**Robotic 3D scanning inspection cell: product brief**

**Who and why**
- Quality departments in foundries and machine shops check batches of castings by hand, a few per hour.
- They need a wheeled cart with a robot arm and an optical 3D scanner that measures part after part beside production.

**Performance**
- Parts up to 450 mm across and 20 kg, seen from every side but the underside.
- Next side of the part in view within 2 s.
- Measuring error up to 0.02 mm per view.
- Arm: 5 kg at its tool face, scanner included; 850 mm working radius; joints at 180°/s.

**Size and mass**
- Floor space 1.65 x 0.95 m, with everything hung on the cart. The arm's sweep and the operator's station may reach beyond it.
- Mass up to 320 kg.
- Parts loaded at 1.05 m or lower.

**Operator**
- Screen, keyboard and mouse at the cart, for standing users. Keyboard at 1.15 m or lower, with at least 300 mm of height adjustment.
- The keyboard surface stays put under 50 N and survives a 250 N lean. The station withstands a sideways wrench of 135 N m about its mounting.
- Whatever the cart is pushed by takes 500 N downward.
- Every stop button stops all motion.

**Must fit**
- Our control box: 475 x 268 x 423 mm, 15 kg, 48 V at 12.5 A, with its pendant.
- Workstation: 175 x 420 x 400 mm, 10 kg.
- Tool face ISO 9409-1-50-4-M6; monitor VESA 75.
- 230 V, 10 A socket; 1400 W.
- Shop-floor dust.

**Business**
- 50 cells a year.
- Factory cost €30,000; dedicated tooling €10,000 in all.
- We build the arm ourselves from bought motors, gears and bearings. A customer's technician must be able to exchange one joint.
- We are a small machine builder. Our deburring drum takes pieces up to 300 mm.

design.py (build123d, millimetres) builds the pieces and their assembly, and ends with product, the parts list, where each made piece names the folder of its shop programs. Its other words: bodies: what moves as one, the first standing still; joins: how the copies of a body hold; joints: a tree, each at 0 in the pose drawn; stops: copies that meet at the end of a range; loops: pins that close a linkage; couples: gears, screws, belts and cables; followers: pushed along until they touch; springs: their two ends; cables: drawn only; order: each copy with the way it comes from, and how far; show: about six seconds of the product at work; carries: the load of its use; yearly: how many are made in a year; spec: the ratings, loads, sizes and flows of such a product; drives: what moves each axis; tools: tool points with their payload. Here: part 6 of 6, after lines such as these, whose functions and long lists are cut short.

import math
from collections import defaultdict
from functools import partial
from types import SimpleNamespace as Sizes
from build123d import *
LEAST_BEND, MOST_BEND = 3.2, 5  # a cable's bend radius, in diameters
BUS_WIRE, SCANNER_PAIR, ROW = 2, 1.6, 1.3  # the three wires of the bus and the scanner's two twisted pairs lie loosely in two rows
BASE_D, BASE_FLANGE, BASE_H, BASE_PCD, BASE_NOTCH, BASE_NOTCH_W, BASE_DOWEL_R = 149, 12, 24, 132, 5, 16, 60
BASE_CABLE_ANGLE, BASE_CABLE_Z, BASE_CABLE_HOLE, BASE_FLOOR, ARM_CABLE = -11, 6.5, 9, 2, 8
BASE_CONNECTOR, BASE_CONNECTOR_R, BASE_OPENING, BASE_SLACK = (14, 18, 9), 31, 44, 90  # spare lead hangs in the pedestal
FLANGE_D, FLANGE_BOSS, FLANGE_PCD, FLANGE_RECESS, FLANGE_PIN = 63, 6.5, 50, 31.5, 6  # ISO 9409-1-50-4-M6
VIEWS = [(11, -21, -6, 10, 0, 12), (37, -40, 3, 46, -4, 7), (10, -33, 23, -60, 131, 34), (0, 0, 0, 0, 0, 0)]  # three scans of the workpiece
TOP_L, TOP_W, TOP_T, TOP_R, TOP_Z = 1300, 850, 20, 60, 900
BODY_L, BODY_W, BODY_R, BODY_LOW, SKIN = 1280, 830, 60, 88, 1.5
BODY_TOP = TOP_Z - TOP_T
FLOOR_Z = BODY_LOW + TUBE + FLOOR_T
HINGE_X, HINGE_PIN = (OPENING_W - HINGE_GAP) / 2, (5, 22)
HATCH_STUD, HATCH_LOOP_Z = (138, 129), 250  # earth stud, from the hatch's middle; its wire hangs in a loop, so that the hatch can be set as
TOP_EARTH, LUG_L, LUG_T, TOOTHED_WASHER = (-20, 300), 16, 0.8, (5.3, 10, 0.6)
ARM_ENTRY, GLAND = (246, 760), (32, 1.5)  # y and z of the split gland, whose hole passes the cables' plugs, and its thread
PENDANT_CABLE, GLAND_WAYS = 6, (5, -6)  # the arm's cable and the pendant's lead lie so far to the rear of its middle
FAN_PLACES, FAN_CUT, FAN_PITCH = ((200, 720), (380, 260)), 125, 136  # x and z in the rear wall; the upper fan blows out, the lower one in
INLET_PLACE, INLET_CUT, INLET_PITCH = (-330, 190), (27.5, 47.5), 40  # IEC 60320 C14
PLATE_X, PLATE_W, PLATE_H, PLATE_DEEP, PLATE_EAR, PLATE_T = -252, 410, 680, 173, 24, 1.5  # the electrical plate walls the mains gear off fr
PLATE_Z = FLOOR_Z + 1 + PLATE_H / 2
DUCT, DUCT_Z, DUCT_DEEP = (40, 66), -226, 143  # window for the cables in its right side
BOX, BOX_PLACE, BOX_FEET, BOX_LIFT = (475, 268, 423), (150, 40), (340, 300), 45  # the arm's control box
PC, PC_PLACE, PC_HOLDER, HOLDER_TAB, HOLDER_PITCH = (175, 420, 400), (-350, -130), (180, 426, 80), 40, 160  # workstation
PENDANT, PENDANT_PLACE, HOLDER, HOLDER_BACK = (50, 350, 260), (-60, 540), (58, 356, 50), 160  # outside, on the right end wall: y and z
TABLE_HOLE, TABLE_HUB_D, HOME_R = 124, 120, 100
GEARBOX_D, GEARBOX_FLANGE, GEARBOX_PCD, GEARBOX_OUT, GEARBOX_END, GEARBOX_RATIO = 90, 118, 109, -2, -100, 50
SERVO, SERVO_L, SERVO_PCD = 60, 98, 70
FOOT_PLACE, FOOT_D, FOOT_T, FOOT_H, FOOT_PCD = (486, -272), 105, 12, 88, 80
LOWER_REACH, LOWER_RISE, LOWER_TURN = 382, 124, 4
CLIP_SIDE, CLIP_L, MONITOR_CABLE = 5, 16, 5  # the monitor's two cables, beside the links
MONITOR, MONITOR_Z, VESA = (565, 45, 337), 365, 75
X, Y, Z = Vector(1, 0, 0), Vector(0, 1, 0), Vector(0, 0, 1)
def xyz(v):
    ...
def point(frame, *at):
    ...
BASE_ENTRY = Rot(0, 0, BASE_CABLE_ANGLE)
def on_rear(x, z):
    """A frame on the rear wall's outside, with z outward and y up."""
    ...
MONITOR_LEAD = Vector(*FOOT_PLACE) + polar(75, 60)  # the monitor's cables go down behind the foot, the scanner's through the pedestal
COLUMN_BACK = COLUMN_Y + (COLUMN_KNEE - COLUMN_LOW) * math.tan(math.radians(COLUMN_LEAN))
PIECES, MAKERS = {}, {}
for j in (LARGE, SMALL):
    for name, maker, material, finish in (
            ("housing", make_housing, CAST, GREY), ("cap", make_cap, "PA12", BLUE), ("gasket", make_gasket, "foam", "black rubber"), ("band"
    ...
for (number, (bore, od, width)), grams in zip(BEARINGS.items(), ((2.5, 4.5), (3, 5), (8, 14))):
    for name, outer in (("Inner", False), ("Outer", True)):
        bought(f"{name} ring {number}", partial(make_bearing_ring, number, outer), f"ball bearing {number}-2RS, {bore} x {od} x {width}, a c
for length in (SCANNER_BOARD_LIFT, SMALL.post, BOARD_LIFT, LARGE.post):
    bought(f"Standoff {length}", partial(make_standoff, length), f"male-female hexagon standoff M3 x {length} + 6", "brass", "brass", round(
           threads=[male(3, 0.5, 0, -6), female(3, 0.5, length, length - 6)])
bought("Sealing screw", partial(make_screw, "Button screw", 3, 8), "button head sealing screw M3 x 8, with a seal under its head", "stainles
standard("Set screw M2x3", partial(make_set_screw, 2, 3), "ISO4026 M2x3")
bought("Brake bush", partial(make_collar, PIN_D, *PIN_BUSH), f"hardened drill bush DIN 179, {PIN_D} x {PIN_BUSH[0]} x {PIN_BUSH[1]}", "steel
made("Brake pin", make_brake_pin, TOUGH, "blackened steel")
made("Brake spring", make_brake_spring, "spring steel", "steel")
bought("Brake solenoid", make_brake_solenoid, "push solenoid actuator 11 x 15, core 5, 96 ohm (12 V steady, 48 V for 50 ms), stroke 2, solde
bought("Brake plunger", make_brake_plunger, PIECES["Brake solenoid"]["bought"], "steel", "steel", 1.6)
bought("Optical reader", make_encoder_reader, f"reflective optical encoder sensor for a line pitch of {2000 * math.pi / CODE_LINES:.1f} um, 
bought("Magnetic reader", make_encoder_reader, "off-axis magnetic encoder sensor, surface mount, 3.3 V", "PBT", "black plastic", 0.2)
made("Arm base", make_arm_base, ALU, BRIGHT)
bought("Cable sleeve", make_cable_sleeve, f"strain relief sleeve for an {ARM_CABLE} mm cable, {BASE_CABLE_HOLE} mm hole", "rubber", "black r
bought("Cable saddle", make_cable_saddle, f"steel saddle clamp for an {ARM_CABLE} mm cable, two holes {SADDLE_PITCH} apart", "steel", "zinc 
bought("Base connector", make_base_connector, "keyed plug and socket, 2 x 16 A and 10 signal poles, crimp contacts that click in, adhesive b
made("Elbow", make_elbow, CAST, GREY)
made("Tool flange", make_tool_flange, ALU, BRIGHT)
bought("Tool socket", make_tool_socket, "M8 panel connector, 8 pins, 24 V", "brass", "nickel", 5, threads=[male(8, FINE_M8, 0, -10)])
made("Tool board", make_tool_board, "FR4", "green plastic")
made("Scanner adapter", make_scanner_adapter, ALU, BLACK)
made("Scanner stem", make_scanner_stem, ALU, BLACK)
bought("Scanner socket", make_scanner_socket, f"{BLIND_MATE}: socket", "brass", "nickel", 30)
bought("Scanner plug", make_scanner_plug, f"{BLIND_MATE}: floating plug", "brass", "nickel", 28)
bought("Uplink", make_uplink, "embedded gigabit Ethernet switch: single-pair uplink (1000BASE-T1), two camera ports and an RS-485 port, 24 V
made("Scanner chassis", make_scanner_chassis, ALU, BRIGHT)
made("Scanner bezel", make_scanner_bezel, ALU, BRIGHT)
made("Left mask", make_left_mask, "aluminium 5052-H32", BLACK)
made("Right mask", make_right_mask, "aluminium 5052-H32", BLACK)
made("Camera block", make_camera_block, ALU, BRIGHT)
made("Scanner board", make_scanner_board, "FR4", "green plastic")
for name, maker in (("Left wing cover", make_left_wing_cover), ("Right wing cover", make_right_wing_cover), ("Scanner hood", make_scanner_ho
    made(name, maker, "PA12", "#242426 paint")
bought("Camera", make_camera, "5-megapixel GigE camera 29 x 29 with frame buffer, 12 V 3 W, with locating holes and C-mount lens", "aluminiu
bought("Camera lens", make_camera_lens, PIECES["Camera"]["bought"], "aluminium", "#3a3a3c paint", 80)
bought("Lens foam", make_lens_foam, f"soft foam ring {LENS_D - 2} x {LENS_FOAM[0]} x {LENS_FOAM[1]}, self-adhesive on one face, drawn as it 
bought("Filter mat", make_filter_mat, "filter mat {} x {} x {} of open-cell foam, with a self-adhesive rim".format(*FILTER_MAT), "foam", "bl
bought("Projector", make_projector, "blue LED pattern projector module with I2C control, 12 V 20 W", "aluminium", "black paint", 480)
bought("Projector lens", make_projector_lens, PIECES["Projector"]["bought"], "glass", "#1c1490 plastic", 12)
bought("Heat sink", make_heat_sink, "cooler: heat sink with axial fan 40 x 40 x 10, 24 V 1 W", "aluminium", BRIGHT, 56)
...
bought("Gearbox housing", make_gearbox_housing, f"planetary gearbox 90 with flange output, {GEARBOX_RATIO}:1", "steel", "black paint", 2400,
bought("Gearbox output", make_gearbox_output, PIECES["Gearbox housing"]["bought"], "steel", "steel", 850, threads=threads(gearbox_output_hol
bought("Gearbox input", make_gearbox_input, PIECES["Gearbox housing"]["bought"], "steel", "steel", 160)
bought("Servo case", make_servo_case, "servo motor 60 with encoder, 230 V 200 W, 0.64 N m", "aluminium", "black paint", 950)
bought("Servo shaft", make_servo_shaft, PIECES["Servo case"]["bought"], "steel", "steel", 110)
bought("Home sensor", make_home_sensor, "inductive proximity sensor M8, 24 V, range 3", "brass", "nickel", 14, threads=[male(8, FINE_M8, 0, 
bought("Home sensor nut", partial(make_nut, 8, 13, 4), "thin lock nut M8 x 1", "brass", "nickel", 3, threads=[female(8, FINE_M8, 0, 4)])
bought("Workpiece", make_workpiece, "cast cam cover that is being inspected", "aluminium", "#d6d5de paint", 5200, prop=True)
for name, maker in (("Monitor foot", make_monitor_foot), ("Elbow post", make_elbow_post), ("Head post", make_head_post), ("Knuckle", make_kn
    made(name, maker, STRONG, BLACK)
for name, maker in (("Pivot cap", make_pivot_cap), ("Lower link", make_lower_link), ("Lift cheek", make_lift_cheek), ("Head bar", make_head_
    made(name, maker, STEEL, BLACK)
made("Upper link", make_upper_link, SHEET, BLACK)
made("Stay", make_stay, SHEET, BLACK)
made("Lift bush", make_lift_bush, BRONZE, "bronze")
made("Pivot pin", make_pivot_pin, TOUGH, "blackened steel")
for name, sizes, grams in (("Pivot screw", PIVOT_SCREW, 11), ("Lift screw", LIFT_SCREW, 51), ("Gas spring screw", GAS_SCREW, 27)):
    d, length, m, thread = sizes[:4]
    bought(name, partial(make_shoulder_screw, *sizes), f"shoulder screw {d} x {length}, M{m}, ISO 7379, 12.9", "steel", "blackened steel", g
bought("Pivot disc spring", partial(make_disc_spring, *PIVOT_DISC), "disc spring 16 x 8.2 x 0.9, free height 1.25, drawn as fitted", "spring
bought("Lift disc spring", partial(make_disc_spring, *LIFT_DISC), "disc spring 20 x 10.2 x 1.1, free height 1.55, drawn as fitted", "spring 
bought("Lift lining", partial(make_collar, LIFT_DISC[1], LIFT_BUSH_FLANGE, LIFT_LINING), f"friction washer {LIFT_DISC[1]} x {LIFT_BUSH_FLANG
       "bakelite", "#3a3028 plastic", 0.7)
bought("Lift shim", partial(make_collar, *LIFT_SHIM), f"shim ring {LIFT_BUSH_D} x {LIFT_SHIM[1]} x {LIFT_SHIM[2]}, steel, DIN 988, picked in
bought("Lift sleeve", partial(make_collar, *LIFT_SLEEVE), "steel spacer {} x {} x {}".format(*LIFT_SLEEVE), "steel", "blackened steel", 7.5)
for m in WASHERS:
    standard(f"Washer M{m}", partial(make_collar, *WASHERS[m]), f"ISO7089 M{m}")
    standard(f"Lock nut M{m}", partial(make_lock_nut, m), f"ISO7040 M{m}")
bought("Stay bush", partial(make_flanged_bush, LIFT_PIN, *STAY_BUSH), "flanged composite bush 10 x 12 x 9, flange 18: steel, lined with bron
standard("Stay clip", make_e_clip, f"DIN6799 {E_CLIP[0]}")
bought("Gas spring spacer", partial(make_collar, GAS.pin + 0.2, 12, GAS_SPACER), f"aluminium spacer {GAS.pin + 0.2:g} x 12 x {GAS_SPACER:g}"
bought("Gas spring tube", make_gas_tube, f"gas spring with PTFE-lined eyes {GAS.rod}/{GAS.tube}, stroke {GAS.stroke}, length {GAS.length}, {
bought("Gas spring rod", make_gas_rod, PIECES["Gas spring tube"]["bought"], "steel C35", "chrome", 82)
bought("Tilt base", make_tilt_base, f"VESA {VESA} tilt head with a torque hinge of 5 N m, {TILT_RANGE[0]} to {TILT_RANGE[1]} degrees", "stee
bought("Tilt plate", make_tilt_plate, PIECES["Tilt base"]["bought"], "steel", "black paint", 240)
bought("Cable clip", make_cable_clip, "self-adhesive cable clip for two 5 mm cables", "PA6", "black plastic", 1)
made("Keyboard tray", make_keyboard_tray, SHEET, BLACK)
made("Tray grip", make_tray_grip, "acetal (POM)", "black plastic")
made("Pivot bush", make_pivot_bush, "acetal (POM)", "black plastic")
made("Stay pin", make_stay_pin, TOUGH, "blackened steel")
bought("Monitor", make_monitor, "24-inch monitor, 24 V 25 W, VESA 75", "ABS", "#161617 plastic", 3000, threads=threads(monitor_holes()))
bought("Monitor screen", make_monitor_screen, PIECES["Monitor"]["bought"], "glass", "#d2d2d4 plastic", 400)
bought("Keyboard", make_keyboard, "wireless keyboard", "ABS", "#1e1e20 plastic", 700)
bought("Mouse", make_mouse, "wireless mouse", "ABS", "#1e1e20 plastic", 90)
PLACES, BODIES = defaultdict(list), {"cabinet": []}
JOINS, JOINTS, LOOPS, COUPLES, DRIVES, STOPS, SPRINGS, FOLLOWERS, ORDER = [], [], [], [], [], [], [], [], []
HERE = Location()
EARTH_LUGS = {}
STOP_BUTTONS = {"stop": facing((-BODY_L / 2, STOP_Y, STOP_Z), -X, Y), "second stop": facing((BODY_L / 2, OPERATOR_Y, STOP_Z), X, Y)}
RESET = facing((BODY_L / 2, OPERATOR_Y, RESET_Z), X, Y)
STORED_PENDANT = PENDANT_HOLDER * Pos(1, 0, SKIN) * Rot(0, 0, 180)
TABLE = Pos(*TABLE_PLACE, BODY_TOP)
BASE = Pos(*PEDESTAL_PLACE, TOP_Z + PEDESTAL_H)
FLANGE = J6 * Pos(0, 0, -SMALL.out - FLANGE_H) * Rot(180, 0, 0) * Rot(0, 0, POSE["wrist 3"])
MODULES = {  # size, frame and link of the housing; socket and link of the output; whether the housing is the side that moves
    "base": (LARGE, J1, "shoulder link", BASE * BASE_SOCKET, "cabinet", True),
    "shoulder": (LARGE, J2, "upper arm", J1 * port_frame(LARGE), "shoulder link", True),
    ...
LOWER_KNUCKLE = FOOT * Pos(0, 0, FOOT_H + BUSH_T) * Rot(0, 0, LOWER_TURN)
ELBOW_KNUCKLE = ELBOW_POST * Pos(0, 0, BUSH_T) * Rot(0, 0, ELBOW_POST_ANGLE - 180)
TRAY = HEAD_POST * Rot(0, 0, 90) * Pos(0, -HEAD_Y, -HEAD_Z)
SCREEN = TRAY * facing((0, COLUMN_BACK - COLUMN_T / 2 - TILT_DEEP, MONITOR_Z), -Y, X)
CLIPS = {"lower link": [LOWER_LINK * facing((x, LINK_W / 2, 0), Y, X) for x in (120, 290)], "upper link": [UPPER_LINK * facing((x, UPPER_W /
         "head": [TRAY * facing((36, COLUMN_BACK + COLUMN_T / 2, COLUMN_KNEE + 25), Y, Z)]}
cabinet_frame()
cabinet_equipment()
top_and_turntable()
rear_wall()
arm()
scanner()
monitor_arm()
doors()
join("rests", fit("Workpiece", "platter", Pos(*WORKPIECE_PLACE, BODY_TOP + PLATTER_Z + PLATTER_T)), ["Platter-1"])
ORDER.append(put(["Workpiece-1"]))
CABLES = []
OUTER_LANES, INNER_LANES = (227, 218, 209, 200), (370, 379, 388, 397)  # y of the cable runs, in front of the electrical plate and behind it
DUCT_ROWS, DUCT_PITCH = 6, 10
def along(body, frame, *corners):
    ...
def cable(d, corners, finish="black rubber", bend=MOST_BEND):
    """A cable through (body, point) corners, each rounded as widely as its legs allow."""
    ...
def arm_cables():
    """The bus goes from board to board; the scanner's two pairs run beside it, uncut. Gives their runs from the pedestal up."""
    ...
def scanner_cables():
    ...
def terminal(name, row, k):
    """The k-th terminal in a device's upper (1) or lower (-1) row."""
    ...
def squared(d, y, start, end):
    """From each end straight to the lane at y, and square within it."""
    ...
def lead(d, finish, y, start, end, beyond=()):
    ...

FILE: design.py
def lead_out(d, finish, row, lane, start, end, beyond=()):
    """From a terminal behind the electrical plate, through its own place in the window, to the cabinet's front."""
    turn = Vector(PLATE_X + PLATE_W / 2 + 70 + DUCT_PITCH * lane, INNER_LANES[lane], PLATE_Z + DUCT_Z + DUCT_PITCH * (row - (DUCT_ROWS - 1) / 2))
    lead(d, finish, OUTER_LANES[lane], squared(d, INNER_LANES[lane], start, [turn]), end, beyond)

def cabinet_cables(risers):
    mains, low, signal, earth, safety = "black rubber", "blue rubber", "grey rubber", "#b5c42a rubber", "yellow rubber"

    def box(x, z):
        return [(BOX_PLACE[0] + x, BOX_PLACE[1] + BOX[1] / 2, FLOOR_Z + BOX_LIFT + z)]

    def workstation(x, z):
        return [(PC_PLACE[0] + x, PC_PLACE[1] + PC[1] / 2, FLOOR_Z + z)]

    def lug(name, lift):
        return [point(EARTH_LUGS[name][1], 3 - LUG_L, 0, LUG_T), point(EARTH_LUGS[name][1], -LUG_L - 6, 0, lift)]

    def servo(z):
        return [point(TABLE, 0, SERVO / 2 + 12, GEARBOX_END - z)]

    inlet = on_rear(*INLET_PLACE)
    for d, finish, lane, start, end in (
            (6, mains, 0, [point(inlet, 0, 8, -24)], terminal("Circuit breaker", 1, 3)), (3, earth, 0, [point(inlet, 0, -14, -24)], terminal("Mains terminals", -1, 5)),
            (6, mains, 1, terminal("Circuit breaker", -1, 3), terminal("Mains terminals", -1, 7)), (5, mains, 0, terminal("Mains terminals", 1, 0), terminal("Power supply", 1, 2)),
            (5, mains, 2, terminal("Mains terminals", -1, 4), terminal("Contactor", 1, 3)), (5, mains, 0, terminal("Contactor", -1, 2), terminal("Turntable drive", -1, 5)),
            (3, earth, 1, terminal("Mains terminals", -1, 2), [point(EARTH_LUGS["plate"][1], 3 - LUG_L, 0, LUG_T)]),
            (3, signal, 3, terminal("Turntable drive", 1, 3), [point(TABLE, 0, HOME_R, -22), point(TABLE, 0, HOME_R, -50)]),
            (4, low, 0, terminal("Power supply", -1, 0), terminal("Low-voltage terminals", -1, 7)), (3, low, 0, terminal("Low-voltage terminals", 1, 0), terminal("Safety relay", 1, 5)),
            (3, low, 0, terminal("Low-voltage terminals", -1, 0), terminal("Network switch", 1, 3)), (4, signal, 0, terminal("Network switch", -1, 3), terminal("Turntable drive", -1, 0)),
            (3, safety, 2, terminal("Safety relay", -1, 5), terminal("Contactor", 1, 0)), (3, safety, 1, terminal("Safety relay", -1, 4), terminal("Contactor", 1, 1)),
            (3, safety, 3, terminal("Safety relay", -1, 3), terminal("Turntable drive", 1, 5))):
        lead(d, finish, INNER_LANES[lane], start, end)
    lead_out(6, mains, 0, 3, terminal("Mains terminals", -1, 6), box(-200, 25))
    lead_out(6, mains, 0, 2, terminal("Mains terminals", -1, 0), workstation(50, 50))
    lead_out(3, earth, 0, 0, terminal("Mains terminals", -1, 1), lug("floor, frame", 25))
    lead_out(3, earth, 5, 3, terminal("Mains terminals", 1, 2), lug("top", 70))
    lead_out(6, mains, 5, 1, terminal("Turntable drive", 1, 1), servo(25))
    lead_out(5, signal, 5, 0, terminal("Turntable drive", 1, 0), servo(80))
    for k, place in enumerate(FAN_PLACES):
        lead_out(3, low, 1, k, terminal("Low-voltage terminals", 1 - 2 * k, 5), [point(on_rear(*place), 54, 54, -37)])
    for k, (frame, x, back) in enumerate([*[(frame, 5, -47) for frame in STOP_BUTTONS.values()], (RESET, 0, -43)]):
        lead_out(4, safety, 4, k + 1, terminal("Safety relay", 1, k), [point(frame, x, 0, back), point(frame, x, 0, -90 - 10 * k)])
    lead_out(4, safety, 4, 0, terminal("Safety relay", 1, 3), box(-140, 180))  # both contacts of the pendant's button, in series with those of the other two
    lead_out(4, safety, 3, 3, terminal("Safety relay", -1, 1), box(-170, 150))
    lead_out(4, signal, 2, 1, terminal("Network switch", -1, 0), workstation(-60, 190))
    lead_out(4, signal, 2, 2, terminal("Network switch", -1, 2), box(-170, 120))
    supply, data = risers
    lead_out(SCANNER_PAIR, low, 3, 0, terminal("Low-voltage terminals", 1, 3), [(supply[0][1].X, supply[0][1].Y, BODY_TOP - 76)], supply)
    lead(SCANNER_PAIR, low, OUTER_LANES[2], workstation(20, 260), [(data[0][1].X, data[0][1].Y, 650)], data)
    (start,), (end, bend) = terminal("Mains terminals", -1, 3), lug("hatch", 9)
    cable(3, along("cabinet", HERE, start, (start.X, bend.Y, start.Z), (start.X, bend.Y, HATCH_LOOP_Z), (bend.X, bend.Y, HATCH_LOOP_Z), bend, end), earth)
    for door_, side in (("left door", -1), ("right door", 1)):  # slack for the door's whole swing
        start, end = lug(door_, 25), lug(f"floor, {door_}", 25)
        cable(3, along(door_, HERE, *start) + along("cabinet", HERE, (side * (HINGE_X - 50), -BODY_W / 2 + 25, start[0].Z + 50), (side * (HINGE_X - 60), -BODY_W / 2 + 70, start[0].Z + 20), *end[::-1]), earth)

    entry, (y, pendant_y), z = BASE * BASE_ENTRY, [ARM_ENTRY[0] + way_ for way_ in GLAND_WAYS], ARM_ENTRY[1]
    drop, plug = point(entry, 173, 0, BASE_CABLE_Z), point(entry, BASE_CONNECTOR_R + BASE_CONNECTOR[0] / 2, 0, BASE_CABLE_Z)
    start = Vector(box(180, 380)[0])
    cable(ARM_CABLE, along("cabinet", HERE, start, (start.X, y, start.Z), (start.X, y, z), (drop.X, y, z), drop, plug), bend=LEAST_BEND)
    start, end = Vector(box(140, 380)[0]), point(STORED_PENDANT, 0, 6 - PENDANT[1] / 2, 120)  # of the pendant's 4.5 m of lead, one hanging loop is drawn
    cable(PENDANT_CABLE, along("cabinet", HERE, start, (start.X, pendant_y, start.Z), (start.X, pendant_y, z), (end.X, pendant_y, z), (end.X, pendant_y, 250), (end.X, end.Y + 50, 250), end + Y * 50, end))

    def to_monitor(side):
        """The monitor's supply and video run side by side through the clips, with a loop round each pivot."""
        def clipped(body):
            (first, *_), last = CLIPS[body], CLIPS[body][-1]
            return along(body, first, (-2 * CLIP_L, y, CLIP_SIDE)) + along(body, last, (2 * CLIP_L, y, CLIP_SIDE))

        y = side * (MONITOR_CABLE + 0.4) / 2
        return (along("cabinet", HERE, MONITOR_LEAD + Vector(y, 0, TOP_Z + FOOT_H + 30 - y)) + clipped("lower link") + along("lower link", LOWER_KNUCKLE, (LOWER_REACH + 20, 48, LOWER_RISE + 80 - y))
                + along("elbow knuckle", ELBOW_KNUCKLE, (-20, 80, 40 - y)) + clipped("upper link") + along("head", TRAY, (80 + y, 215, 70), (36 + y, COLUMN_BACK + 12, 180)) + clipped("head")
                + along("screen", SCREEN, (62 + y, 15, -45), (62 + y, 15, 0)))

    supply, video = to_monitor(1), to_monitor(-1)
    lead_out(MONITOR_CABLE, mains, 3, 2, terminal("Low-voltage terminals", 1, 7), [(supply[0][1].X, MONITOR_LEAD.Y, BODY_TOP - 90)], supply)
    start = Vector(workstation(-20, 330)[0])
    cable(MONITOR_CABLE, along("cabinet", HERE, start, start + Y * 50, (start.X, start.Y + 50, 660), (video[0][1].X, MONITOR_LEAD.Y, 660)) + video)


cabinet_cables(arm_cables())
scanner_cables()


def copies(piece):
    shape = MAKERS[piece]()
    return [place * shape for place in PLACES[piece]]


if __name__ == "__main__":
    assembly = Compound(children=[
        *copies("Long rail"),  # Long rail
        *copies("End rail"),  # End rail
        *copies("Cross rail"),  # Cross rail
        *copies("Door post"),  # Door post
        *copies("Centre post"),  # Centre post
        *copies("Rear post"),  # Rear post
        *copies("Floor"),  # Floor
        *copies("Front shell"),  # Front shell
        *copies("Rear shell"),  # Rear shell
        *copies("Castor block"),  # Castor block
        *copies("Clinch nut"),  # Clinch nut
        *copies("Thin clinch nut"),  # Thin clinch nut
        *copies("Castor plate"),  # Castor plate
        *copies("Castor fork"),  # Castor fork
        *copies("Castor wheel"),  # Castor wheel
        *copies("Cap screw M6x16"),  # Cap screw M6x16
        *copies("Handle"),  # Handle
        *copies("Handle bracket"),  # Handle bracket
        *copies("Cap screw M8x20"),  # Cap screw M8x20
        *copies("Electrical plate"),  # Electrical plate
        *copies("DIN rail"),  # DIN rail
        *copies("Circuit breaker"),  # Circuit breaker
        *copies("Mains terminals"),  # Mains terminals
        *copies("Power supply"),  # Power supply
        *copies("Low-voltage terminals"),  # Low-voltage terminals
        *copies("Safety relay"),  # Safety relay
        *copies("Contactor"),  # Contactor
        *copies("Turntable drive"),  # Turntable drive
        *copies("Network switch"),  # Network switch
        *copies("Duct grommet"),  # Duct grommet
        *copies("Button screw M5x8"),  # Button screw M5x8
        *copies("Earth lug"),  # Earth lug
        *copies("Workstation holder"),  # Workstation holder
        *copies("Workstation"),  # Workstation
        *copies("Strap"),  # Strap
        *copies("Control box"),  # Control box
        *copies("Button screw M5x10"),  # Button screw M5x10
        *copies("Pendant holder"),  # Pendant holder
        *copies("Pendant"),  # Pendant
        *copies("Stop body"),  # Stop body
        *copies("Stop head"),  # Stop head
        *copies("Stop nut"),  # Stop nut
        *copies("Stop contacts"),  # Stop contacts
        *copies("Reset button"),  # Reset button
        *copies("Cable gland"),  # Cable gland
        *copies("Gland nut"),  # Gland nut
        *copies("Top"),  # Top
        *copies("Turntable mount"),  # Turntable mount
        *copies("Gearbox housing"),  # Gearbox housing
        *copies("Gearbox output"),  # Gearbox output
        *copies("Gearbox input"),  # Gearbox input
        *copies("Servo case"),  # Servo case
        *copies("Servo shaft"),  # Servo shaft
        *copies("Top grommet"),  # Top grommet
        *copies("Monitor foot"),  # Monitor foot
        *copies("Pivot pin"),  # Pivot pin
        *copies("Dowel 8x18"),  # Dowel 8x18
        *copies("Diamond pin 8x18"),  # Diamond pin 8x18
        *copies("Cap screw M6x25"),  # Cap screw M6x25
        *copies("Cap screw M5x16"),  # Cap screw M5x16
        *copies("Home sensor"),  # Home sensor
        *copies("Home sensor nut"),  # Home sensor nut
        *copies("Cap screw M6x30"),  # Cap screw M6x30
        *copies("Top spacer"),  # Top spacer
        *copies("Cap screw M8x50"),  # Cap screw M8x50
        *copies("Turntable hub"),  # Turntable hub
        *copies("Platter"),  # Platter
        *copies("Dowel 6x8"),  # Dowel 6x8
        *copies("Countersunk screw M6x25"),  # Countersunk screw M6x25
        *copies("Filter fan"),  # Filter fan
        *copies("Tapping screw 2.9x9.5"),  # Tapping screw 2.9x9.5
        *copies("Mains inlet"),  # Mains inlet
        *copies("Rear hatch"),  # Rear hatch
        *copies("Pedestal"),  # Pedestal
        *copies("Arm base"),  # Arm base
        *copies("Cable sleeve"),  # Cable sleeve
        *copies("Base connector"),  # Base connector
        *copies("Cable saddle"),  # Cable saddle
        *copies("Cap screw M10x30"),  # Cap screw M10x30
        *copies("Dowel 3x10"),  # Dowel 3x10
        *copies("Large housing"),  # Large housing
        *copies("Large stator"),  # Large stator
        *copies("Large windings"),  # Large windings
        *copies("Large circular spline"),  # Large circular spline
        *copies("Large shaft seal"),  # Large shaft seal
        *copies("Large end shield"),  # Large end shield
        *copies("Large rotor shaft"),  # Large rotor shaft
        *copies("Large rotor"),  # Large rotor
        *copies("Large wave generator"),  # Large wave generator
        *copies("Large brake star"),  # Large brake star
        *copies("Large code disc"),  # Large code disc
        *copies("Large clutch washer"),  # Large clutch washer
        *copies("Large clutch spring"),  # Large clutch spring
        *copies("Large circlip"),  # Large circlip
        *copies("Large snap ring"),  # Large snap ring
        *copies("Large friction washer"),  # Large friction washer
        *copies("Large gear spacer"),  # Large gear spacer
        *copies("Set screw M2x3"),  # Set screw M2x3
        *copies("Large preload washer"),  # Large preload washer
        *copies("Large tube bush"),  # Large tube bush
        *copies("Large flexspline"),  # Large flexspline
        *copies("Large output hub"),  # Large output hub
        *copies("Large cable tube"),  # Large cable tube
        *copies("Large magnet ring"),  # Large magnet ring
        *copies("Inner ring 6805"),  # Inner ring 6805
        *copies("Outer ring 6805"),  # Outer ring 6805
        *copies("Large drive board"),  # Large drive board
        *copies("Brake solenoid"),  # Brake solenoid
        *copies("Brake plunger"),  # Brake plunger
        *copies("Brake spring"),  # Brake spring
        *copies("Brake pin"),  # Brake pin
        *copies("Brake bush"),  # Brake bush
        *copies("Large lead sleeve"),  # Large lead sleeve
        *copies("Optical reader"),  # Optical reader
        *copies("Magnetic reader"),  # Magnetic reader
        *copies("Cap screw M4x16"),  # Cap screw M4x16
        *copies("Cap screw M4x12"),  # Cap screw M4x12
        *copies("Standoff 15"),  # Standoff 15
        *copies("Standoff 20"),  # Standoff 20
        *copies("Large slide ring"),  # Large slide ring
        *copies("Large harness clip"),  # Large harness clip
        *copies("Large O-ring"),  # Large O-ring
        *copies("Large gasket"),  # Large gasket
        *copies("Large cap"),  # Large cap
        *copies("Sealing screw"),  # Sealing screw
        *copies("Small housing"),  # Small housing
        *copies("Small stator"),  # Small stator
        *copies("Small windings"),  # Small windings
        *copies("Small circular spline"),  # Small circular spline
        *copies("Small shaft seal"),  # Small shaft seal
        *copies("Small end shield"),  # Small end shield
        *copies("Small rotor shaft"),  # Small rotor shaft
        *copies("Small rotor"),  # Small rotor
        *copies("Small wave generator"),  # Small wave generator
        *copies("Small brake star"),  # Small brake star
        *copies("Small code disc"),  # Small code disc
        *copies("Small clutch washer"),  # Small clutch washer
        *copies("Small clutch spring"),  # Small clutch spring
        *copies("Small circlip"),  # Small circlip
        *copies("Small snap ring"),  # Small snap ring
        *copies("Small friction washer"),  # Small friction washer
        *copies("Small gear spacer"),  # Small gear spacer
        *copies("Small preload washer"),  # Small preload washer
        *copies("Small tube bush"),  # Small tube bush
        *copies("Small flexspline"),  # Small flexspline
        *copies("Small output hub"),  # Small output hub
        *copies("Small cable tube"),  # Small cable tube
        *copies("Small magnet ring"),  # Small magnet ring
        *copies("Inner ring 6802"),  # Inner ring 6802
        *copies("Outer ring 6802"),  # Outer ring 6802
        *copies("Inner ring 6803"),  # Inner ring 6803
        *copies("Outer ring 6803"),  # Outer ring 6803
        *copies("Small drive board"),  # Small drive board
        *copies("Small lead sleeve"),  # Small lead sleeve
        *copies("Cap screw M3x12"),  # Cap screw M3x12
        *copies("Cap screw M3x8"),  # Cap screw M3x8
        *copies("Cap screw M3x10"),  # Cap screw M3x10
        *copies("Standoff 12"),  # Standoff 12
        *copies("Small slide ring"),  # Small slide ring
        *copies("Small harness clip"),  # Small harness clip
        *copies("Small O-ring"),  # Small O-ring
        *copies("Small gasket"),  # Small gasket
        *copies("Small cap"),  # Small cap
        *copies("Elbow"),  # Elbow
        *copies("Tool flange"),  # Tool flange
        *copies("Tool board"),  # Tool board
        *copies("Button screw M3x6"),  # Button screw M3x6
        *copies("Tool socket"),  # Tool socket
        *copies("Large link tube"),  # Large link tube
        *copies("Large ferrule"),  # Large ferrule
        *copies("Dowel 4x6"),  # Dowel 4x6
        *copies("Small link tube"),  # Small link tube
        *copies("Small ferrule"),  # Small ferrule
        *copies("Countersunk screw M4x12"),  # Countersunk screw M4x12
        *copies("Large band"),  # Large band
        *copies("Countersunk screw M3x10"),  # Countersunk screw M3x10
        *copies("Small band"),  # Small band
        *copies("Scanner adapter"),  # Scanner adapter
        *copies("Diamond pin 6x14"),  # Diamond pin 6x14
        *copies("Dowel 4x16"),  # Dowel 4x16
        *copies("Scanner socket"),  # Scanner socket
        *copies("Cap screw M6x20"),  # Cap screw M6x20
        *copies("Scanner chassis"),  # Scanner chassis
        *copies("Scanner stem"),  # Scanner stem
        *copies("Scanner plug"),  # Scanner plug
        *copies("Cap screw M5x10"),  # Cap screw M5x10
        *copies("Left mask"),  # Left mask
        *copies("Right mask"),  # Right mask
        *copies("Button screw M3x8"),  # Button screw M3x8
        *copies("Scanner bezel"),  # Scanner bezel
        *copies("Camera block"),  # Camera block
        *copies("Dowel 3x8"),  # Dowel 3x8
        *copies("Diamond pin 3x8"),  # Diamond pin 3x8
        *copies("Camera"),  # Camera
        *copies("Camera lens"),  # Camera lens
        *copies("Lens foam"),  # Lens foam
        *copies("Dowel 3x12"),  # Dowel 3x12
        *copies("Uplink"),  # Uplink
        *copies("Left wing cover"),  # Left wing cover
        *copies("Right wing cover"),  # Right wing cover
        *copies("Filter mat"),  # Filter mat
        *copies("Scanner pan"),  # Scanner pan
        *copies("Projector"),  # Projector
        *copies("Heat sink"),  # Heat sink
        *copies("Scanner fan"),  # Scanner fan
        *copies("Projector lens"),  # Projector lens
        *copies("Scanner hood"),  # Scanner hood
        *copies("Scanner button"),  # Scanner button
        *copies("Scanner button nut"),  # Scanner button nut
        *copies("Cap screw M4x10"),  # Cap screw M4x10
        *copies("Standoff 10"),  # Standoff 10
        *copies("Scanner board"),  # Scanner board
        *copies("Tapping screw 2.9x19"),  # Tapping screw 2.9x19
        *copies("Countersunk screw M4x10"),  # Countersunk screw M4x10
        *copies("Knuckle"),  # Knuckle
        *copies("Lower link"),  # Lower link
        *copies("Elbow post"),  # Elbow post
        *copies("Head post"),  # Head post
        *copies("Head bar"),  # Head bar
        *copies("Monitor column"),  # Monitor column
        *copies("Keyboard tray"),  # Keyboard tray
        *copies("Tray rib"),  # Tray rib
        *copies("Pivot bush"),  # Pivot bush
        *copies("Pivot cap"),  # Pivot cap
        *copies("Pivot disc spring"),  # Pivot disc spring
        *copies("Pivot screw"),  # Pivot screw
        *copies("Cable clip"),  # Cable clip
        *copies("Upper link"),  # Upper link
        *copies("Stay"),  # Stay
        *copies("Gas spring rod"),  # Gas spring rod
        *copies("Gas spring tube"),  # Gas spring tube
        *copies("Gas spring spacer"),  # Gas spring spacer
        *copies("Stay bush"),  # Stay bush
        *copies("Lift cheek"),  # Lift cheek
        *copies("Lift shim"),  # Lift shim
        *copies("Lift bush"),  # Lift bush
        *copies("Lift disc spring"),  # Lift disc spring
        *copies("Lift screw"),  # Lift screw
        *copies("Washer M8"),  # Washer M8
        *copies("Lock nut M8"),  # Lock nut M8
        *copies("Lift lining"),  # Lift lining
        *copies("Lift sleeve"),  # Lift sleeve
        *copies("Stay pin"),  # Stay pin
        *copies("Stay clip"),  # Stay clip
        *copies("Gas spring screw"),  # Gas spring screw
        *copies("Washer M6"),  # Washer M6
        *copies("Lock nut M6"),  # Lock nut M6
        *copies("Dowel 8x30"),  # Dowel 8x30
        *copies("Tray grip"),  # Tray grip
        *copies("Button screw M4x10"),  # Button screw M4x10
        *copies("Tilt base"),  # Tilt base
        *copies("Tilt plate"),  # Tilt plate
        *copies("Monitor"),  # Monitor
        *copies("Monitor screen"),  # Monitor screen
        *copies("Keyboard"),  # Keyboard
        *copies("Mouse"),  # Mouse
        *copies("Door catch"),  # Door catch
        *copies("Left door"),  # Left door
        *copies("Earth stud"),  # Earth stud
        *copies("Toothed washer"),  # Toothed washer
        *copies("Nut M5"),  # Nut M5
        *copies("Left hinge pin"),  # Left hinge pin
        *copies("Countersunk screw M4x8"),  # Countersunk screw M4x8
        *copies("Left hinge leaf"),  # Left hinge leaf
        *copies("Cap screw M4x6"),  # Cap screw M4x6
        *copies("Right door"),  # Right door
        *copies("Right hinge pin"),  # Right hinge pin
        *copies("Right hinge leaf"),  # Right hinge leaf
        *copies("Latch plate"),  # Latch plate
        *copies("Latch handle"),  # Latch handle
        *copies("Latch cam"),  # Latch cam
        *copies("Workpiece"),  # Workpiece
    ])

product = {
    "name": "Robotic 3D scanning inspection cell",
    "yearly": 50,
    "pieces": PIECES,
    "bodies": BODIES,
    "joins": JOINS,
    "joints": JOINTS,
    "stops": STOPS,
    "loops": LOOPS,
    "couples": COUPLES,
    "springs": SPRINGS,
    "followers": FOLLOWERS,
    # Stretched out level, arm and scanner ask 101 N m of the shoulder. Its motor gives 1.7 x 101 x 0.7 = 120 steadily and 151 at 17 A; the gear's mean limit is 140.
    # At 0.126 N m/A, the full 180 degrees a second take 40 of the 48 V.
    "drives": DRIVES,
    "tools": [{"on": "Tool flange-1", "at": xyz(FLANGE.position), "payload_kg": 5}],
    # Supply rails.
    # 230 V AC, 10 A, walled off behind the electrical plate and the screwed hatch: inlet (switch, fuse) > circuit breaker with 30 mA trip > mains terminals > control box, workstation, power supply, and contactor > turntable drive.
    #   Earth: inlet > terminals > plate, frame and top, each on a screw of its own; terminals > the hatch's stud; frame > each door's stud; the arm by its cable, the servo by its motor cable.
    # 48 V, 12.5 A, from the control box: arm cable > base connector > red and black wire (1.3 mm2 FEP) and a grey RS-485 pair, from drive board to drive board > tool board.
    #   From the elbow on, the bus carries 4.2 A and its plugs are the low JST PHD: each pole is three wires of 0.33 mm2 on three pins, drawn as one
    #   Each drive board: three-phase bridge > three motor leads > stator (large 13.5 A, 17 A peak; small 4.4 A; holding a pose draws under 2 A of the bus); shunt > amplifier > controller;
    #   48 V switch > brake solenoid (0.5 A for 50 ms, then 0.06 A); 3.3 V > optical and magnetic reader, both soldered to it. The control box's model of the arm holds WRIST_CLOCK.
    #   Tool board: 24 V, 0.6 A > tool socket. Every RS-485 socket, here and in the scanner, has a TVS pair beside it.
    # 24 V, 5 A, from the power supply: low-voltage terminals (a 2 A fuse in each way) > safety relay, network switch, monitor (1.1 A), two filter fans (0.2 A each),
    #   and the scanner's supply pair (2 x 0.25 mm2 ETFE, 1.4 A) > up the pedestal and through the six joints > scanner socket and plug > uplink (0.1 A) > scanner board. 3.5 A in all.
    #   Scanner board: 12 V, 2.5 A > projector and two cameras; 24 V > two fans; trigger > cameras and projector, I2C > projector; inputs < each camera's exposure signal, button.
    # Scanner data: each camera > its own Ethernet lead > uplink > scanner plug and socket > the data pair (100 ohm, 1000BASE-T1) > the workstation's card; a scan of 24 frames is across in 1.1 s.
    #   Workstation > the same pair > the uplink's RS-485 port > scanner board: it starts each scan, once control box and turntable drive report their pose by the network switch.
    #   Both pairs are fine-stranded, unscreened and uncut in the arm; from clip to clip each has one joint and its four spare turns, which are the slack for changing a joint as well.
    # Turntable drive: motor cable (5 A peak) and encoder cable > servo; input < home sensor.
    # All three stop buttons lie in series in the safety relay's two channels: the two on the cabinet, and the pendant's, by its lead > the control box's terminals > a yellow lead to the relay.
    #   With the reset button > safety relay > the control box's safety input, the turntable drive's safe torque off and the contactor's coil; the contactor's mirror contact > the relay's reset loop.
    #   So each button stops arm and turntable: the motors brake first; after 0.5 s, 48 V and the contactor drop, and the pins rise between standing teeth.
    "cables": CABLES,
    "order": ORDER,
    "carries": [{"on": ["Platter-1"], "newtons": 200}, {"on": ["Keyboard tray-1"], "newtons": 50}],
    "show": [{"move": {**dict(zip(MODULES, view)), "turntable": 90 * k}, "seconds": 1.6} for k, view in enumerate(VIEWS, 1)],
    "spec": {"grams": 250000,
             "volts": 230, "watts": 1400,
             "loads": [{"on": "Handle-1", "newtons": 500, "way": [0, 0, -1]}, {"on": "Keyboard tray-1", "newtons": 250, "way": [0, 0, -1]}, {"joint": "monitor swing", "newton_metres": 135}],
             "mates": [["Arm base-1", f"PCD {BASE_PCD}"], ["Tool flange-1", f"PCD {FLANGE_PCD}"], ["Tilt plate-1", f"VESA {VESA}"]]},
}
